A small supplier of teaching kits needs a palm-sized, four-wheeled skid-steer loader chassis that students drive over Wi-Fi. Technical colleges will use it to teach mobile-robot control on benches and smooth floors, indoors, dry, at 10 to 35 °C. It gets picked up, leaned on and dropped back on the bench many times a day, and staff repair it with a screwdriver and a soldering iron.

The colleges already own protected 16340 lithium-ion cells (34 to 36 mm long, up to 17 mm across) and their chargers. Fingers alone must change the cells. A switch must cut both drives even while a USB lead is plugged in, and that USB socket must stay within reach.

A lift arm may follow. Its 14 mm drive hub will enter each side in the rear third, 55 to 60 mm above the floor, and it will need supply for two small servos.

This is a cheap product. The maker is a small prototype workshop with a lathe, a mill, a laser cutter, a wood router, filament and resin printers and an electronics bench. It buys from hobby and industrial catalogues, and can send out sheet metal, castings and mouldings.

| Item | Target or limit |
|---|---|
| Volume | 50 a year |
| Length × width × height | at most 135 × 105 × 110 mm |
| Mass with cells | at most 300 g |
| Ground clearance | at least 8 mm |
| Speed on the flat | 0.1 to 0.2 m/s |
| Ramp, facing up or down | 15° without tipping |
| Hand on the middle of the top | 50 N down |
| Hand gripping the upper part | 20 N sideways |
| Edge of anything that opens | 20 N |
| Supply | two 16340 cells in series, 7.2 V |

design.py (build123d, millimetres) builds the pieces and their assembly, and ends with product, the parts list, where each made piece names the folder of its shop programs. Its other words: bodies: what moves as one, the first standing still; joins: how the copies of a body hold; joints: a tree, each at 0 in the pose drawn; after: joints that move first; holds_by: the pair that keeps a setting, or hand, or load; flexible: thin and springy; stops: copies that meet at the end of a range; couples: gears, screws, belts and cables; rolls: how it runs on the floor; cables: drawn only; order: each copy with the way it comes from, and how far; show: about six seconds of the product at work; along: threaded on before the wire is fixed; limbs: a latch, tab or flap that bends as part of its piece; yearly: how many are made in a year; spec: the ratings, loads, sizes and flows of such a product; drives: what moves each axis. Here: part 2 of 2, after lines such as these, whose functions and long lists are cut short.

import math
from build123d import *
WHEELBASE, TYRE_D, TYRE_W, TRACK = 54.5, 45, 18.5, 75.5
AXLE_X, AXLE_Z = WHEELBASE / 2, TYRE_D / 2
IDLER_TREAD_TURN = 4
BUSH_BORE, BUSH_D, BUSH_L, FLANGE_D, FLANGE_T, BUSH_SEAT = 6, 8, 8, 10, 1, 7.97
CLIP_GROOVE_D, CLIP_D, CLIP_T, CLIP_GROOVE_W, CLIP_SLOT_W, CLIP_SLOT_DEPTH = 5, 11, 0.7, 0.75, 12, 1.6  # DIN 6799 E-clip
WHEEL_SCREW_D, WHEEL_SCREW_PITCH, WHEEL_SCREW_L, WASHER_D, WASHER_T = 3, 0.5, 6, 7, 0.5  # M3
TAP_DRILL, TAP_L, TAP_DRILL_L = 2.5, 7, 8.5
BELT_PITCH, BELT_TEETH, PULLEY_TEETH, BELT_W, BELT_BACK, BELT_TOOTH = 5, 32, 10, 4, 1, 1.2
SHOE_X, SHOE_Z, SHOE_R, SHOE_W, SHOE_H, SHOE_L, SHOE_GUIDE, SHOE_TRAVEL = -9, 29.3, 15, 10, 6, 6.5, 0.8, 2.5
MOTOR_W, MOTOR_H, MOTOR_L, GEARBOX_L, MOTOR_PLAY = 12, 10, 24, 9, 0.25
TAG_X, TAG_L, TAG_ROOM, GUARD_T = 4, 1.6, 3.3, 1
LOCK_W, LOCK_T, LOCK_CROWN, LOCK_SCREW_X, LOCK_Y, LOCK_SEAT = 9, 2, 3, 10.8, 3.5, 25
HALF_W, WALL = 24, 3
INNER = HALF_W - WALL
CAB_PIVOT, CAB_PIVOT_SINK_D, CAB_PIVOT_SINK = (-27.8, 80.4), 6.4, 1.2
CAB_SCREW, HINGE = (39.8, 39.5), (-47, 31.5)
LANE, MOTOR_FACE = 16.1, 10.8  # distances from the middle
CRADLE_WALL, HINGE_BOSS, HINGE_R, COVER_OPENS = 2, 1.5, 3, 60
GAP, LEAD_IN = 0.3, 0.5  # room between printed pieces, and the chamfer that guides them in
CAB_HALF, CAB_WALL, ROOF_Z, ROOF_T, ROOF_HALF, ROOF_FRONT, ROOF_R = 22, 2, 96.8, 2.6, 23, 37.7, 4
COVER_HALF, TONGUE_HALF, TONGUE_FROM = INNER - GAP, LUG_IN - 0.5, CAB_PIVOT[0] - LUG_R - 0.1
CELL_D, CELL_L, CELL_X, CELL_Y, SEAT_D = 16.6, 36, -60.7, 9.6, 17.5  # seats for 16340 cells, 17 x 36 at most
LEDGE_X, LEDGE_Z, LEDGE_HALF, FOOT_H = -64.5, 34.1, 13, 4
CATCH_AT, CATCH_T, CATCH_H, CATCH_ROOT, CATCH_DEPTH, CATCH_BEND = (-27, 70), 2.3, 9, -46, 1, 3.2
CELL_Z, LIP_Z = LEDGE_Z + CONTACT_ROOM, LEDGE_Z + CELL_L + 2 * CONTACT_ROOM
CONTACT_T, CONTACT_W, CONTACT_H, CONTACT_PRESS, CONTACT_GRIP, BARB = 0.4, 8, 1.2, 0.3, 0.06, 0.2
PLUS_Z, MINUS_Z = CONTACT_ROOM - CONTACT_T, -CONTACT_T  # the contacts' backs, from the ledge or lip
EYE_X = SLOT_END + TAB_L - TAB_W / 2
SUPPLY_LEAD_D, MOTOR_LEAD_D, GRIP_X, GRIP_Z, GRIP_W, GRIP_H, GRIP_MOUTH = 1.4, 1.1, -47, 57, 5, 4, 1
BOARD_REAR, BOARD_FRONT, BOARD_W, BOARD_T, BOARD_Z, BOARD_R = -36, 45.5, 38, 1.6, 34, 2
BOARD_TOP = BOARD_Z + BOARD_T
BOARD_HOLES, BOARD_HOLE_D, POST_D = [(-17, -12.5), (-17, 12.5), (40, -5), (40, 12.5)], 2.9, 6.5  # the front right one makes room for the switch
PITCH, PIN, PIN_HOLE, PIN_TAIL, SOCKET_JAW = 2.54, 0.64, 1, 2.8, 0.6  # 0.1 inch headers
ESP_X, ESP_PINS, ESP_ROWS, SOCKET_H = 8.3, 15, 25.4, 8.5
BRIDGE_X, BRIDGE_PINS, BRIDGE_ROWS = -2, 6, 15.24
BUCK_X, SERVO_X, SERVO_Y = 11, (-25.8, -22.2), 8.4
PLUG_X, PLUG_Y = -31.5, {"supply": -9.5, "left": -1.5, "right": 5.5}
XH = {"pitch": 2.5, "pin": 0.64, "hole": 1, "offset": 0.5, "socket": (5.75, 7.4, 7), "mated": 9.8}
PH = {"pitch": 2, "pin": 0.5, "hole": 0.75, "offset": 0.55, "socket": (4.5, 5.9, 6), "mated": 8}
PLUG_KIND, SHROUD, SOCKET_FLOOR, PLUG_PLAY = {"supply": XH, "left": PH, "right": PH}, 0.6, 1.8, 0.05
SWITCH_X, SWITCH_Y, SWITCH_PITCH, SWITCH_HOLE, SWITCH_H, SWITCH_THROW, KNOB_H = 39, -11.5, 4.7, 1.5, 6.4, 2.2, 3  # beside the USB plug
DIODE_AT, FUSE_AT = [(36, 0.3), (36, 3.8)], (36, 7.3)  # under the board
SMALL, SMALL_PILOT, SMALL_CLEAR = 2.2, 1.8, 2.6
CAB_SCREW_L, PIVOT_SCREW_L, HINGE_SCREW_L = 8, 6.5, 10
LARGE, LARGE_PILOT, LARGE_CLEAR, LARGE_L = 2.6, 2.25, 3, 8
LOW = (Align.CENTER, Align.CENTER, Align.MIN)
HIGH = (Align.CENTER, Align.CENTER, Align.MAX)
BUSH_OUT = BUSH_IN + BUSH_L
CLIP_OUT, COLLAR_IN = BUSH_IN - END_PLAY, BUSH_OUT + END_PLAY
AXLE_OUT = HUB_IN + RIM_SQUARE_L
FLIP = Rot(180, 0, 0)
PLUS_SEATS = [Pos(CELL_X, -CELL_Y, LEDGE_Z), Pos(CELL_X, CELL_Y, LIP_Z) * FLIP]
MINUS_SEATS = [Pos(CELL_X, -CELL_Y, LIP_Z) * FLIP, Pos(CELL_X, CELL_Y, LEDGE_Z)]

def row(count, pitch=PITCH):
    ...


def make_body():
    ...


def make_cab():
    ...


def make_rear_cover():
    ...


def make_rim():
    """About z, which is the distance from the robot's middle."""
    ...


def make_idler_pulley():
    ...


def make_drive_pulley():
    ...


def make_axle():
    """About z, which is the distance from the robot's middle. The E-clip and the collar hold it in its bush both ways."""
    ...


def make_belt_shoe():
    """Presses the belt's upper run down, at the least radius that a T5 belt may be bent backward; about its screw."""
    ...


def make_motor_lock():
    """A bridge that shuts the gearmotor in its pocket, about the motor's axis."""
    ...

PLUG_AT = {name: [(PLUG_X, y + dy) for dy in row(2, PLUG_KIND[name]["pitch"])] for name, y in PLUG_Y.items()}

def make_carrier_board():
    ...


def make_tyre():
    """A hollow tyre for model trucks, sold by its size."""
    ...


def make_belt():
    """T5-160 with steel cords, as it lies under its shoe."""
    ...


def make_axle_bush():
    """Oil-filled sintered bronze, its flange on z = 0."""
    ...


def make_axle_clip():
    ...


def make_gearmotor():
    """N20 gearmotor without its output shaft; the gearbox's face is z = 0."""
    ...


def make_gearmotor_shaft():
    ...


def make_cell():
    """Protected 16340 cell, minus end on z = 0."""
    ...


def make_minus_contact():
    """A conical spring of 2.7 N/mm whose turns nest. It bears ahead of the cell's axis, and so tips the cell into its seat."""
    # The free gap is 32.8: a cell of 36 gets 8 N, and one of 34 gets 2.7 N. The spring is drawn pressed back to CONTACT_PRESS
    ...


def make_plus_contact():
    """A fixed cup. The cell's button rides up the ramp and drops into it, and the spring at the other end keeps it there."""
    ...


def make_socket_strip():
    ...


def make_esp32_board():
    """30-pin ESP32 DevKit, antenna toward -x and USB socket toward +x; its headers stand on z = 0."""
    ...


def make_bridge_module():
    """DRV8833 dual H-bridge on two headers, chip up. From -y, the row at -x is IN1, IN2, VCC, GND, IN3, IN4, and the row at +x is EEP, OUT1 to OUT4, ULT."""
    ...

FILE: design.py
def make_step_down_module():
    """5 V step-down module, lying on a header of three pins at one end: from -y, Vi, GND and, on the coil's side, Vo."""
    top = PITCH + 1.2
    with BuildPart() as buck:
        with Locations((8, 0, PITCH)):
            Box(20, 16, 1.2, align=LOW)
        Box(PITCH, 3 * PITCH, PITCH, align=LOW)
        with GridLocations(0, PITCH, 1, 3):
            with Locations((0, 0, top + 1)):
                Box(PIN, PIN, top + 1 + PIN_TAIL, align=HIGH)
        with Locations((14.5, 4.5, top)):
            Cylinder(3, 4.5, align=LOW)
        for x, y, size in ((9.5, -3.5, (4, 5, 1.5)), (8, 5.5, (4.3, 2.6, 2.1)), (3, 4, (1.6, 6, 1.6)), (3.5, -4.5, (3.4, 3.2, 1.6))):
            with Locations((x, y, top)):
                Box(*size, align=LOW)
    return buck.part


def socket(kind):
    """A shrouded header, open upward, with a keyway in its rear wall."""
    (deep, wide, high), pin = kind["socket"], kind["pin"]
    with BuildPart() as header:
        with Locations((kind["offset"], 0, 0)):
            Box(deep, wide, high, align=LOW)
        with Locations((kind["offset"], 0, SOCKET_FLOOR)):
            Box(deep - 2 * SHROUD, wide - 2 * SHROUD, high, align=LOW, mode=Mode.SUBTRACT)
            Box(deep, kind["pitch"], high, align=(Align.MAX, Align.CENTER, Align.MIN), mode=Mode.SUBTRACT)
        with Locations(*[(0, y, high - 1) for y in row(2, kind["pitch"])]):
            Box(pin, pin, high - 1 + PIN_TAIL, align=HIGH)
    return header.part


def plug(kind):
    """A crimp housing as it sits in its socket, with a key, a flange to pull it by, and jaws that grip the pins."""
    (deep, wide, high), jaw = kind["socket"], kind["pin"] - 0.04
    with BuildPart() as housing:
        with Locations((kind["offset"], 0, SOCKET_FLOOR)):
            Box(deep - 2 * (SHROUD + PLUG_PLAY), wide - 2 * (SHROUD + PLUG_PLAY), kind["mated"] - SOCKET_FLOOR, align=LOW)
            chamfer(housing.edges().group_by(Axis.Z)[0], GAP)
        with Locations((kind["offset"], 0, kind["mated"])):
            Box(deep / 2, kind["pitch"] - 2 * PLUG_PLAY, high, align=(Align.MAX, Align.CENTER, Align.MAX))
            Box(deep, wide, 1, align=HIGH)
        with GridLocations(0, kind["pitch"], 1, 2):
            Box(jaw, jaw, kind["mated"], align=LOW, mode=Mode.SUBTRACT)
            with Locations((0, 0, kind["mated"])):
                Box(1.6, 1.5, 2, align=HIGH, mode=Mode.SUBTRACT)
    return housing.part


def make_supply_socket():
    return socket(XH)


def make_supply_plug():
    return plug(XH)


def make_motor_socket():
    return socket(PH)


def make_motor_plug():
    return plug(PH)


def make_power_switch():
    with BuildPart() as switch:
        Box(6.7, 12.7, SWITCH_H, align=LOW)
        with GridLocations(0, SWITCH_PITCH, 1, 3):
            Box(0.6, 1.2, PIN_TAIL, align=HIGH)
        with Locations((0, 0, SWITCH_H)):
            Box(3.1, 3 + SWITCH_THROW, 3, align=HIGH, mode=Mode.SUBTRACT)
    return switch.part


def make_switch_slider():
    with BuildPart() as slider:
        Box(3, 3, 3 + KNOB_H, align=LOW)
        chamfer(slider.edges().group_by(Axis.Z)[-1], GAP)
    return slider.part


def make_diode():
    """Schottky diode in an SMA case; its leads lie on z = 0."""
    with BuildPart() as diode:
        Box(4.3, 2.6, 2.2, align=LOW)
        Box(5.2, 1.5, 0.3, align=LOW)
    return diode.part


def make_fuse():
    with BuildPart() as fuse:
        Box(4.5, 3.2, 1.2, align=LOW)
    return fuse.part


def pan_screw(d, length, head_d, head_h, point):
    with BuildPart() as screw:
        Cylinder(head_d / 2, head_h, align=LOW)
        fillet(screw.edges().sort_by(Axis.Z)[-1], head_h / 2)
        Cylinder(d / 2, length - point, align=HIGH)
        with Locations((0, 0, point - length)):
            Cone(d / 2 - min(point, 0.4 * d), d / 2, point, align=HIGH)
        with Locations((0, 0, head_h)):
            for turn in (0, 90):
                Box(0.55 * head_d, 0.22 * d, head_h / 2, rotation=(0, 0, turn), align=HIGH, mode=Mode.SUBTRACT)
    return screw.part


def tapping_screw(d, length):
    return pan_screw(d, length, 1.9 * d, 0.83 * d, 0.8 * d)


def make_inner_screw():
    return tapping_screw(LARGE, LARGE_L)


def make_hinge_screw():
    return tapping_screw(SMALL, HINGE_SCREW_L)


def make_cab_screw():
    return tapping_screw(SMALL, CAB_SCREW_L)


def make_cab_pivot_screw():
    return tapping_screw(SMALL, PIVOT_SCREW_L)


def make_wheel_screw():
    """Its captive washer lies on z = 0, and seats on the axle's end, so that the rim isn't crushed."""
    blank = pan_screw(WHEEL_SCREW_D, WHEEL_SCREW_L, 5.6, 2.4, 0.35)
    with BuildPart() as screw:
        Cylinder(WASHER_D / 2, WASHER_T, align=LOW)
        with Locations((0, 0, WASHER_T)):
            add(blank)
    return screw.part


# Places. The left drive train is the right one turned half round: its motor drives the front wheel.
HALF_TURN = Rot(0, 0, 180)
SIDES = (Location(), HALF_TURN)
OUTWARD = Rot(90, 0, 0)
DRIVEN = [turn * Pos(-AXLE_X, 0, AXLE_Z) * OUTWARD for turn in SIDES]
IDLING = [turn * Pos(AXLE_X, 0, AXLE_Z) * OUTWARD for turn in SIDES]
WHEELS = DRIVEN + IDLING
# The front pulleys stand turned so that their grooves meet the belts' teeth
FRONT_TURN = 360 * (-WHEELBASE % BELT_PITCH) / (PULLEY_TEETH * BELT_PITCH)
MESHED = [place * Rot(0, 0, turn) for place, turn in zip(WHEELS, (0, -FRONT_TURN, FRONT_TURN, 0))]
LOCKS = [turn * Pos(-AXLE_X, -LOCK_Y, AXLE_Z) for turn in SIDES]


def through_plates(at, y):
    """Places on the right and the left side plate, y from the middle; z points outward."""
    return [Pos(at[0], way * y, at[1]) * Rot(-90 * way, 0, 0) for way in (-1, 1)]


if __name__ == "__main__":
    tyre, rim, axle, bush, clip, wheel_screw = make_tyre(), make_rim(), make_axle(), make_axle_bush(), make_axle_clip(), make_wheel_screw()
    drive_pulley, idler_pulley, belt, shoe, lock = make_drive_pulley(), make_idler_pulley(), make_belt(), make_belt_shoe(), make_motor_lock()
    motor, shaft, strip, motor_socket, motor_plug = make_gearmotor(), make_gearmotor_shaft(), make_socket_strip(), make_motor_socket(), make_motor_plug()
    cell, plus_contact, minus_contact, diode = make_cell(), make_plus_contact(), make_minus_contact(), make_diode()
    inner_screw, hinge_screw, cab_screw, pivot_screw = make_inner_screw(), make_hinge_screw(), make_cab_screw(), make_cab_pivot_screw()
    assembly = Compound(children=[
        Location() * make_body(),  # Body-1
        Location() * make_cab(),  # Cab-1
        Location() * make_rear_cover(),  # Rear cover-1
        *[place * rim for place in MESHED],  # Rim
        *[place * Pos(0, 0, TRACK / 2) * tyre for place in DRIVEN],  # Tyre
        *[place * Pos(0, 0, TRACK / 2) * Rot(0, 0, IDLER_TREAD_TURN) * tyre for place in IDLING],  # Tyre
        *[place * axle for place in MESHED],  # Axle
        *[place * Pos(0, 0, BUSH_OUT - FLANGE_T) * bush for place in WHEELS],  # Axle bush
        *[place * Pos(0, 0, CLIP_OUT - CLIP_T) * Rot(0, 0, 90) * clip for place in WHEELS],  # Axle clip
        *[place * Pos(0, 0, AXLE_OUT) * wheel_screw for place in WHEELS],  # Wheel screw
        *[place * drive_pulley for place in MESHED[:2]],  # Drive pulley
        *[place * idler_pulley for place in MESHED[2:]],  # Idler pulley
        *[Pos(0, y, 0) * OUTWARD * belt for y in row(2, LANE + INNER)],  # Belt
        *[Pos(SHOE_X, 0, SHOE_Z) * turn * OUTWARD * Pos(0, 0, INNER + SHOE_GUIDE) * shoe for turn in SIDES],  # Belt shoe
        *[place * inner_screw for place in through_plates((SHOE_X, SHOE_Z), HALF_W)],  # Shoe screw
        *[place * Pos(0, 0, MOTOR_FACE) * motor for place in DRIVEN],  # Gearmotor
        *[place * Pos(0, 0, MOTOR_FACE) * shaft for place in MESHED[:2]],  # Gearmotor shaft
        *[place * lock for place in LOCKS],  # Motor lock
        *[place * Pos(x, 0, LOCK_SEAT + LOCK_T - AXLE_Z) * inner_screw for place in LOCKS for x in row(2, 2 * LOCK_SCREW_X)],  # Lock screw
        Pos(0, 0, BOARD_Z) * make_carrier_board(),  # Carrier board-1
        *[Pos(x, y, BOARD_TOP) * inner_screw for x, y in BOARD_HOLES],  # Board screw
        *[Pos(ESP_X, y, BOARD_TOP) * strip for y in row(2, ESP_ROWS)],  # Socket strip
        Pos(ESP_X, 0, BOARD_TOP + SOCKET_H) * make_esp32_board(),  # ESP32 board-1
        Pos(BRIDGE_X, 0, BOARD_TOP) * HALF_TURN * make_bridge_module(),  # Bridge module-1
        Pos(BUCK_X, 0, BOARD_TOP) * make_step_down_module(),  # Step-down module-1
        Pos(PLUG_X, PLUG_Y["supply"], BOARD_TOP) * make_supply_socket(),  # Supply socket-1
        Pos(PLUG_X, PLUG_Y["supply"], BOARD_TOP) * make_supply_plug(),  # Supply plug-1
        *[Pos(PLUG_X, PLUG_Y[name], BOARD_TOP) * motor_socket for name in ("right", "left")],  # Motor socket
        *[Pos(PLUG_X, PLUG_Y[name], BOARD_TOP) * motor_plug for name in ("right", "left")],  # Motor plug
        *[Pos(x, y, BOARD_Z) * FLIP * diode for x, y in DIODE_AT],  # Diode
        Pos(*FUSE_AT, BOARD_Z) * FLIP * make_fuse(),  # Fuse-1
        Pos(SWITCH_X, SWITCH_Y, BOARD_TOP) * Rot(0, 0, 90) * make_power_switch(),  # Power switch-1
        Pos(SWITCH_X + SWITCH_THROW / 2, SWITCH_Y, BOARD_TOP + SWITCH_H - 3) * make_switch_slider(),  # Switch slider-1
        *[seat * Pos(0, 0, PLUS_Z) * plus_contact for seat in PLUS_SEATS],  # Plus contact
        *[seat * Pos(0, 0, MINUS_Z) * minus_contact for seat in MINUS_SEATS],  # Minus contact
        Pos(CELL_X, -CELL_Y, CELL_Z + CELL_L) * FLIP * cell,  # Cell-1
        Pos(CELL_X, CELL_Y, CELL_Z) * cell,  # Cell-2
        *[place * hinge_screw for place in through_plates(HINGE, HALF_W)],  # Hinge screw
        *[place * cab_screw for place in through_plates(CAB_SCREW, HALF_W)],  # Cab screw
        *[place * pivot_screw for place in through_plates(CAB_PIVOT, HALF_W - CAB_PIVOT_SINK)],  # Cab pivot screw
    ])


# Electrics
#   Cell rail   two protected 16340 cells in series, 7.2 V (8.4 full), 1.6 A at most: upper contacts, 24 AWG leads, Supply plug-1 (3 A),
#               reverse-polarity diode, 1.5 A resettable fuse, power switch; it feeds the bridge and the step-down module. A wire links the lower contacts.
#   5 V rail    step-down module, 2 A: the two spare servo headers, and the ESP32 board (0.25 A) through a diode, which keeps USB power off both rails.
#   Right motor 16 ohm, 0.5 A stalled on full cells: DRV8833 OUT1 and OUT2 (1.5 A) from GPIO 25 and 26, Motor plug-1 (2 A), two 26 AWG leads.
#   Left motor  the same from OUT3 and OUT4, GPIO 32 and 33, Motor plug-2. The supply plug doesn't fit a motor's socket.
#   The cells are charged outside the robot. There are no brakes, encoders or sensors. The power switch is the stop: it cuts both drives, with or without USB.
UP, DOWN, FORWARD, BACK = [0, 0, 1], [0, 0, -1], [1, 0, 0], [-1, 0, 0]
UNDER_BOARD, LEAD_R, TAG_Y = 31.3, 3.5, MOTOR_L - MOTOR_FACE + 0.6 * TAG_L


def motor_lead(finish, tag, pole):
    """From a motor's tag up and across, back under the board, round its rear edge and down into the plug."""
    (x, y), lane, top = tag, pole[1], BOARD_TOP + PH["mated"]
    across = [0, math.copysign(1, lane - y), 0]
    way = [([x, y, AXLE_Z + 0.2], UP), ([x, y, UNDER_BOARD - LEAD_R], UP), ([x, y + across[1] * LEAD_R, UNDER_BOARD], across),
           ([x, lane - across[1] * LEAD_R, UNDER_BOARD], across), ([x - LEAD_R, lane, UNDER_BOARD], BACK), ([PLUG_X - LEAD_R - 0.5, lane, UNDER_BOARD], BACK),
           ([PLUG_X - 2 * LEAD_R - 0.5, lane, UNDER_BOARD + LEAD_R], UP), ([PLUG_X - 2 * LEAD_R, lane, top + 1], UP), ([PLUG_X - LEAD_R, lane, top + 1 + LEAD_R], FORWARD),
           ([PLUG_X, lane, top + 1], DOWN), ([PLUG_X, lane, top - 2], DOWN)]
    return {"d": MOTOR_LEAD_D, "finish": finish, "through": [["chassis", at, heading] for at, heading in way]}


def supply_lead(finish, way, back, pole):
    """From the eye of an upper contact's tab down through its clip, with a loop of slack for opening the cover, into the plug."""
    y, top, out = way * CELL_Y, BOARD_TOP + XH["mated"], pole[1] + way
    return {"d": SUPPLY_LEAD_D, "finish": finish, "through": [
        ["cover", [EYE_X, y, LIP_Z - back - CONTACT_T], DOWN], ["cover", [GRIP_X, y, GRIP_Z + GRIP_H], DOWN], ["cover", [GRIP_X, y, GRIP_Z], DOWN],
        ["cover", [-41.5, y - way, 51.5], [1, -0.3 * way, 0]], ["cover", [-27, y / 3, 52], [1, -0.2, 0.3]], ["chassis", [-20.5, y / 3 - 5, 58], [0, -0.6, 1]],
        ["chassis", [-26.5, out - 2, 62], [-1, -0.2, -0.3]], ["chassis", [-31.5, out - 1, 54], [0, 0.2, -1]],
        ["chassis", [*pole, top], DOWN], ["chassis", [*pole, top - 2], DOWN]]}


def copies(name, *numbers):
    return [f"{name}-{n}" for n in numbers]


def wheel(name, x, y):
    return {"name": name, "type": "hinge", "on": "chassis", "moves": name, "at": [x, y, AXLE_Z], "axis": [0, 1, 0]}


def catch(name, way):
    y0, y1 = sorted((way * (COVER_HALF - CATCH_T - 0.2), way * HALF_W))
    return {"name": name, "of": "Rear cover-1", "box": [[CATCH_ROOT + 4, y0, CATCH_AT[1] - CATCH_H / 2 - 1], [CATCH_AT[0] + CATCH_H, y1, CATCH_AT[1] + CATCH_H / 2 + 0.1]],
            "at": [CATCH_ROOT, way * (COVER_HALF - CATCH_T / 2), CATCH_AT[1]], "axis": [0, 0, -way], "range": [0, CATCH_BEND]}


def drive_steps(n, way):
    """One side's motor, pulleys and belt are put together on the bench and lowered in as one; then the axles plug into the pulleys, and the shoe tightens the belt."""
    outside = [0, way, 0]
    return [
        {"group": f"drive {n}", "steps": [{"put": [f"Gearmotor-{n}", f"Gearmotor shaft-{n}"]},
                                          *[{"put": [f"{name}-{n}"], "from": outside, "travel": 12} for name in ("Drive pulley", "Belt", "Idler pulley")]]},
        {"put": [f"@drive {n}"], "from": UP, "travel": 75},
        {"put": copies("Axle", n, n + 2), "from": outside, "travel": 20},
        {"put": copies("Axle clip", n, n + 2), "from": DOWN, "travel": 20},
        {"put": [f"Belt shoe-{n}"], "path": [[0, -way, 0], [0, 0, 60]]},
        {"put": [f"Shoe screw-{n}"], "from": outside, "travel": 15},
    ]


def wheel_steps(n, way):
    return [
        {"group": f"wheel {n}", "steps": [{"put": [f"Rim-{n}"]}, {"put": [f"Tyre-{n}"], "from": [0, way, 0], "travel": 25}]},
        {"put": [f"@wheel {n}"], "from": [0, way, 0], "travel": 15},
        {"put": [f"Wheel screw-{n}"], "from": [0, way, 0], "travel": 20},
    ]


def wheel_parts(n):
    return [f"{name}-{n}" for name in ("Axle", "Rim", "Tyre", "Wheel screw", "Axle clip")]


CATCHES = {"right catch": CATCH_BEND, "left catch": CATCH_BEND}
GEARMOTOR = "N20 gear motor 12 V 100 rpm, 298:1"
SWITCH = "slide switch SS12D10, 3 A, with 3 mm knob"
CONTACTS = [*copies("Plus contact", 1, 2), *copies("Minus contact", 1, 2)]
SOLDERED = [*copies("Socket strip", 1, 2), "Bridge module-1", "Step-down module-1", "Supply socket-1", *copies("Motor socket", 1, 2), "Power switch-1"]
SOLDERED_BELOW = [*copies("Diode", 1, 2), "Fuse-1"]

product = {
    "name": "Printed skid-steer robot with cell holder cover",
    "yearly": 50,
    "pieces": {
        "Body": {"folder": "body", "material": "PETG", "finish": "#4c4c4c plastic"},
        "Cab": {"folder": "cab", "material": "PLA", "finish": "#2a2a2c plastic"},
        "Rear cover": {"folder": "rear_cover", "material": "PETG", "finish": "white plastic"},
        "Rim": {"folder": "rim", "material": "PETG", "finish": "black plastic"},
        "Drive pulley": {"folder": "drive_pulley", "material": "PETG", "finish": "black plastic"},
        "Idler pulley": {"folder": "idler_pulley", "material": "PETG", "finish": "black plastic"},
        "Belt shoe": {"folder": "belt_shoe", "material": "PETG", "finish": "#4c4c4c plastic"},
        "Axle": {"folder": "axle", "material": "stainless steel 303", "finish": "steel",
                 "threads": [{"male": False, "d": WHEEL_SCREW_D, "pitch": WHEEL_SCREW_PITCH, "from": [0, 0, AXLE_OUT], "to": [0, 0, AXLE_OUT - TAP_L]}]},
        "Motor lock": {"folder": "motor_lock", "material": "PETG", "finish": "#4c4c4c plastic"},
        "Carrier board": {"folder": "carrier_board", "material": "FR4", "finish": "black plastic"},
        "Tyre": {"bought": "hollow rubber tyre for model trucks, 45 x 18.5, for a 30 rim", "material": "rubber NR", "finish": "black rubber", "grams": 10.3},
        "Belt": {"bought": "timing belt T5-160, 4 wide, polyurethane with steel cords", "material": "TPU", "finish": "black rubber", "grams": 1.4},
        "Axle bush": {"bought": "flanged bush 6 x 8 x 8, oil-filled sintered bronze", "material": "sintered bronze", "finish": "bronze", "grams": 1.4},
        "Gearmotor": {"bought": GEARMOTOR, "material": "steel", "finish": "brass", "grams": 9.3},
        "Gearmotor shaft": {"bought": GEARMOTOR, "material": "steel", "finish": "steel", "grams": 0.7},
        "Cell": {"bought": "16340 lithium-ion cell 3.6 V 880 mAh with protection board", "material": "steel", "finish": "#dcdcde plastic", "grams": 18},
        "Plus contact": {"bought": "battery contact, plus cup with solder tab, nickel-plated", "material": "spring steel", "finish": "nickel", "grams": 0.5, "flexible": True},
        "Minus contact": {"bought": "battery contact, minus conical spring with solder tab, nickel-plated", "material": "spring steel", "finish": "nickel", "grams": 0.5, "flexible": True},
        "ESP32 board": {"bought": "ESP32 DevKit V1 Wi-Fi controller, 30 pins, 5 V, with blue lamp and USB socket", "material": "FR4", "finish": "#1c2230 plastic", "grams": 9.5},
        "Socket strip": {"bought": "socket strip 1 x 15, 2.54 pitch", "material": "PBT-GF30", "finish": "black plastic", "grams": 1.2},
        "Bridge module": {"bought": "DRV8833 dual H-bridge module, 2.7 to 10.8 V, 2 x 1.5 A", "material": "FR4", "finish": "black plastic", "grams": 1.8},
        "Step-down module": {"bought": "step-down module, 6 to 16 V in, 5 V 2 A out", "material": "FR4", "finish": "green plastic", "grams": 2.2},
        "Supply socket": {"bought": "JST XH keyed socket B2B-XH-A, 2 poles, 3 A", "material": "PA6", "finish": "white plastic", "grams": 0.2},
        "Supply plug": {"bought": "JST XH keyed plug XHP-2 with crimp contacts, 3 A", "material": "PA6", "finish": "white plastic", "grams": 0.2},
        "Motor socket": {"bought": "JST PH keyed socket B2B-PH-K, 2 poles, 2 A", "material": "PA6", "finish": "white plastic", "grams": 0.1},
        "Motor plug": {"bought": "JST PH keyed plug PHR-2 with crimp contacts, 2 A", "material": "PA6", "finish": "white plastic", "grams": 0.1},
        "Power switch": {"bought": SWITCH, "material": "steel", "finish": "steel", "grams": 1.2},
        "Switch slider": {"bought": SWITCH, "material": "PA6", "finish": "black plastic", "grams": 0.1},
        "Diode": {"bought": "Schottky diode SS34, 3 A, 40 V, SMA case", "material": "PBT-GF30", "finish": "black plastic", "grams": 0.1},
        "Fuse": {"bought": "resettable fuse, size 1812, 1.5 A, 24 V", "material": "FR4", "finish": "green plastic", "grams": 0.1},
        "Axle clip": {"bought": f"DIN6799 {CLIP_GROOVE_D}"},
        "Wheel screw": {"bought": "pan head screw M3 x 6 with captive washer and locking patch", "material": "steel", "finish": "blackened steel", "grams": 0.8,
                        "threads": [{"male": True, "d": WHEEL_SCREW_D, "pitch": WHEEL_SCREW_PITCH, "from": [0, 0, 0], "to": [0, 0, WASHER_T - WHEEL_SCREW_L]}]},
        "Shoe screw": {"bought": f"TAPPING {LARGE}x{LARGE_L}", "finish": "blackened steel"},
        "Lock screw": {"bought": f"TAPPING {LARGE}x{LARGE_L}", "finish": "blackened steel"},
        "Board screw": {"bought": f"TAPPING {LARGE}x{LARGE_L}", "finish": "blackened steel"},
        "Hinge screw": {"bought": f"TAPPING {SMALL}x{HINGE_SCREW_L}", "finish": "blackened steel"},
        "Cab screw": {"bought": f"TAPPING {SMALL}x{CAB_SCREW_L}", "finish": "blackened steel"},
        "Cab pivot screw": {"bought": f"TAPPING {SMALL}x{PIVOT_SCREW_L}", "finish": "blackened steel"},
    },
    "bodies": {
        "chassis": ["Body-1"],
        "right rear wheel": [*wheel_parts(1), "Drive pulley-1", "Gearmotor shaft-1"],
        "left front wheel": [*wheel_parts(2), "Drive pulley-2", "Gearmotor shaft-2"],
        "right front wheel": [*wheel_parts(3), "Idler pulley-1"],
        "left rear wheel": [*wheel_parts(4), "Idler pulley-2"],
        "cover": ["Rear cover-1", *CONTACTS, *copies("Cell", 1, 2)],
        "slider": ["Switch slider-1"],
    },
    "joins": [
        *[[f"Axle bush-{n}", "Body-1", "press"] for n in (1, 2, 3, 4)],
        # The tyres are stretched over the rims' bead ribs
        *[[f"Tyre-{n}", f"Rim-{n}", "press"] for n in (1, 2, 3, 4)],
        *[[name, "Rear cover-1", "press"] for name in CONTACTS],
        *[[f"Cell-{n}", f"Plus contact-{n}", "snap"] for n in (1, 2)],
        *[[part, "Carrier board-1", "solder"] for part in SOLDERED + SOLDERED_BELOW],
        # The ESP32 board and the plugs are held by the spring jaws of their contacts
        ["Supply plug-1", "Supply socket-1", "press"],
        *[[f"Motor plug-{n}", f"Motor socket-{n}", "press"] for n in (1, 2)],
        *[["ESP32 board-1", f"Socket strip-{n}", "press"] for n in (1, 2)],
    ],
    "joints": [
        wheel("right rear wheel", -AXLE_X, -TRACK / 2),
        wheel("right front wheel", AXLE_X, -TRACK / 2),
        wheel("left front wheel", AXLE_X, TRACK / 2),
        wheel("left rear wheel", -AXLE_X, TRACK / 2),
        # The cover is held shut by the two catches' studs, which sit 1 deep in the side plates' dimples and give at about 25 N; open, it hangs on its stays.
        {"name": "cover", "type": "hinge", "on": "chassis", "moves": "cover", "at": [HINGE[0], 0, HINGE[1]], "axis": [0, -1, 0], "range": [0, COVER_OPENS],
         "after": CATCHES, "holds_by": ["Rear cover-1", "Body-1"]},
        {"name": "power", "type": "slide", "on": "chassis", "moves": "slider", "at": [SWITCH_X, SWITCH_Y, BOARD_TOP + SWITCH_H], "axis": BACK, "range": [0, SWITCH_THROW],
         "holds_by": ["Switch slider-1", "Power switch-1"]},
    ],
    "limbs": [catch("right catch", -1), catch("left catch", 1)],
    "stops": [{"joint": "cover", "at": COVER_OPENS, "between": ["Rear cover-1", "Body-1"]}],
    "couples": [
        {"follows": "right front wheel", "drive": "right rear wheel", "between": ["Drive pulley-1", "Idler pulley-1"], "belt": "Belt-1"},
        {"follows": "left rear wheel", "drive": "left front wheel", "between": ["Drive pulley-2", "Idler pulley-2"], "belt": "Belt-2"},
    ],
    # Of the cells' 7.2 V, 6.8 reach the 12 V motors: 57 rpm (0.13 m/s), and 0.18 N m stalled. The tyres slip at 0.02 N m a side.
    "drives": [{"joint": joint, "by": [f"Gearmotor-{n}", f"Gearmotor shaft-{n}"], "rated": 0.05, "peak": 0.18, "speed": 340} for n, joint in ((1, "right rear wheel"), (2, "left front wheel"))],
    "rolls": {"along": FORWARD, "wheels": [["right rear wheel", "Tyre-1"], ["left front wheel", "Tyre-2"], ["right front wheel", "Tyre-3"], ["left rear wheel", "Tyre-4"]]},
    "cables": [
        motor_lead("yellow plastic", (-AXLE_X - TAG_X, TAG_Y), PLUG_AT["right"][1]),
        motor_lead("white plastic", (-AXLE_X + TAG_X, TAG_Y), PLUG_AT["right"][0]),
        motor_lead("yellow plastic", (AXLE_X - TAG_X, -TAG_Y), PLUG_AT["left"][0]),
        motor_lead("white plastic", (AXLE_X + TAG_X, -TAG_Y), PLUG_AT["left"][1]),
        supply_lead("yellow plastic", -1, MINUS_Z, PLUG_AT["supply"][0]),
        supply_lead("red plastic", 1, PLUS_Z, PLUG_AT["supply"][1]),
        {"d": SUPPLY_LEAD_D, "finish": "black plastic", "through": [
            ["cover", [EYE_X, -CELL_Y, LEDGE_Z + PLUS_Z + CONTACT_T], UP], ["cover", [EYE_X - 5, 0, LEDGE_Z + 10], [0, 1, 0]], ["cover", [EYE_X, CELL_Y, LEDGE_Z + MINUS_Z + CONTACT_T], DOWN]]},
    ],
    "order": [
        {"put": ["Body-1"]},
        *[{"put": copies("Axle bush", n, n + 2), "from": [0, way, 0], "travel": 15} for n, way in ((1, -1), (2, 1))],
        *drive_steps(1, -1),
        *drive_steps(2, 1),
        {"put": copies("Motor lock", 1, 2), "from": UP, "travel": 70},
        {"put": copies("Lock screw", 1, 2, 3, 4), "from": UP, "travel": 70},
        {"group": "board", "steps": [{"put": ["Carrier board-1"]}, {"put": SOLDERED_BELOW, "from": DOWN, "travel": 15}, {"put": SOLDERED[:-1], "from": UP, "travel": 15}, {"put": ["Power switch-1", "Switch slider-1"], "from": UP, "travel": 15}]},
        {"put": ["@board"], "from": UP, "travel": 60},
        {"put": copies("Board screw", 1, 2, 3, 4), "from": UP, "travel": 60},
        {"put": ["ESP32 board-1"], "from": UP, "travel": 50},
        {"put": copies("Motor plug", 1, 2), "from": UP, "travel": 50},
        # The link and the plug's leads are soldered to the tabs while the cover is on the bench.
        {"group": "cover", "steps": [{"put": ["Rear cover-1"]}, {"put": CONTACTS, "from": BACK, "travel": 20}]},
        {"put": ["@cover"], "from": BACK, "travel": 35},
        *[{"put": [f"Hinge screw-{n}"], "from": [0, way, 0], "travel": 30} for n, way in ((1, -1), (2, 1))],
        {"put": ["Supply plug-1"], "path": [[0, 0, 15], [20, 0, 0], [0, 0, 40]]},
        {"put": ["Cab-1"], "from": UP, "travel": 55},
        *[{"put": [f"Cab pivot screw-{n}", f"Cab screw-{n}"], "from": [0, way, 0], "travel": 10} for n, way in ((1, -1), (2, 1))],
        # The wheels cover the hinge, shoe and front cab screws, so they go on last; each comes off again by its one screw.
        *[step for n, way in ((1, -1), (2, 1), (3, -1), (4, 1)) for step in wheel_steps(n, way)],
        # A cell is set on its spring by the minus end; its button then rides up the ramp and drops into the cup.
        {"put": copies("Cell", 1, 2), "from": BACK, "travel": 20},
    ],
    "show": [
        {"light": True, "seconds": 0.2},
        {"move": {"roll": 160}, "seconds": 1.6},
        {"move": {"roll": -40}, "seconds": 2},
        {"move": {"roll": 0}, "seconds": 0.6},
        {"light": False, "move": {"power": SWITCH_THROW, **CATCHES}, "seconds": 0.3},
        {"move": {"cover": COVER_OPENS}, "seconds": 0.7},
        {"move": {"cover": 0}, "seconds": 0.7},
        {"move": {"power": 0, **dict.fromkeys(CATCHES, 0)}, "seconds": 0.2},
    ],
    "spec": {"size": [120, 94, 97], "grams": 235, "volts": 7.2,
             # A hand that leans on the roof, grips the cab, or forces the open cover
             "loads": [{"on": "Cab-1", "newtons": 50, "way": DOWN, "at": [10, 0, ROOF_Z]}, {"on": "Cab-1", "newtons": 20, "way": [0, 1, 0], "at": [15, -CAB_HALF, 71]},
                       {"joint": "cover", "newtons": 20}]},
}
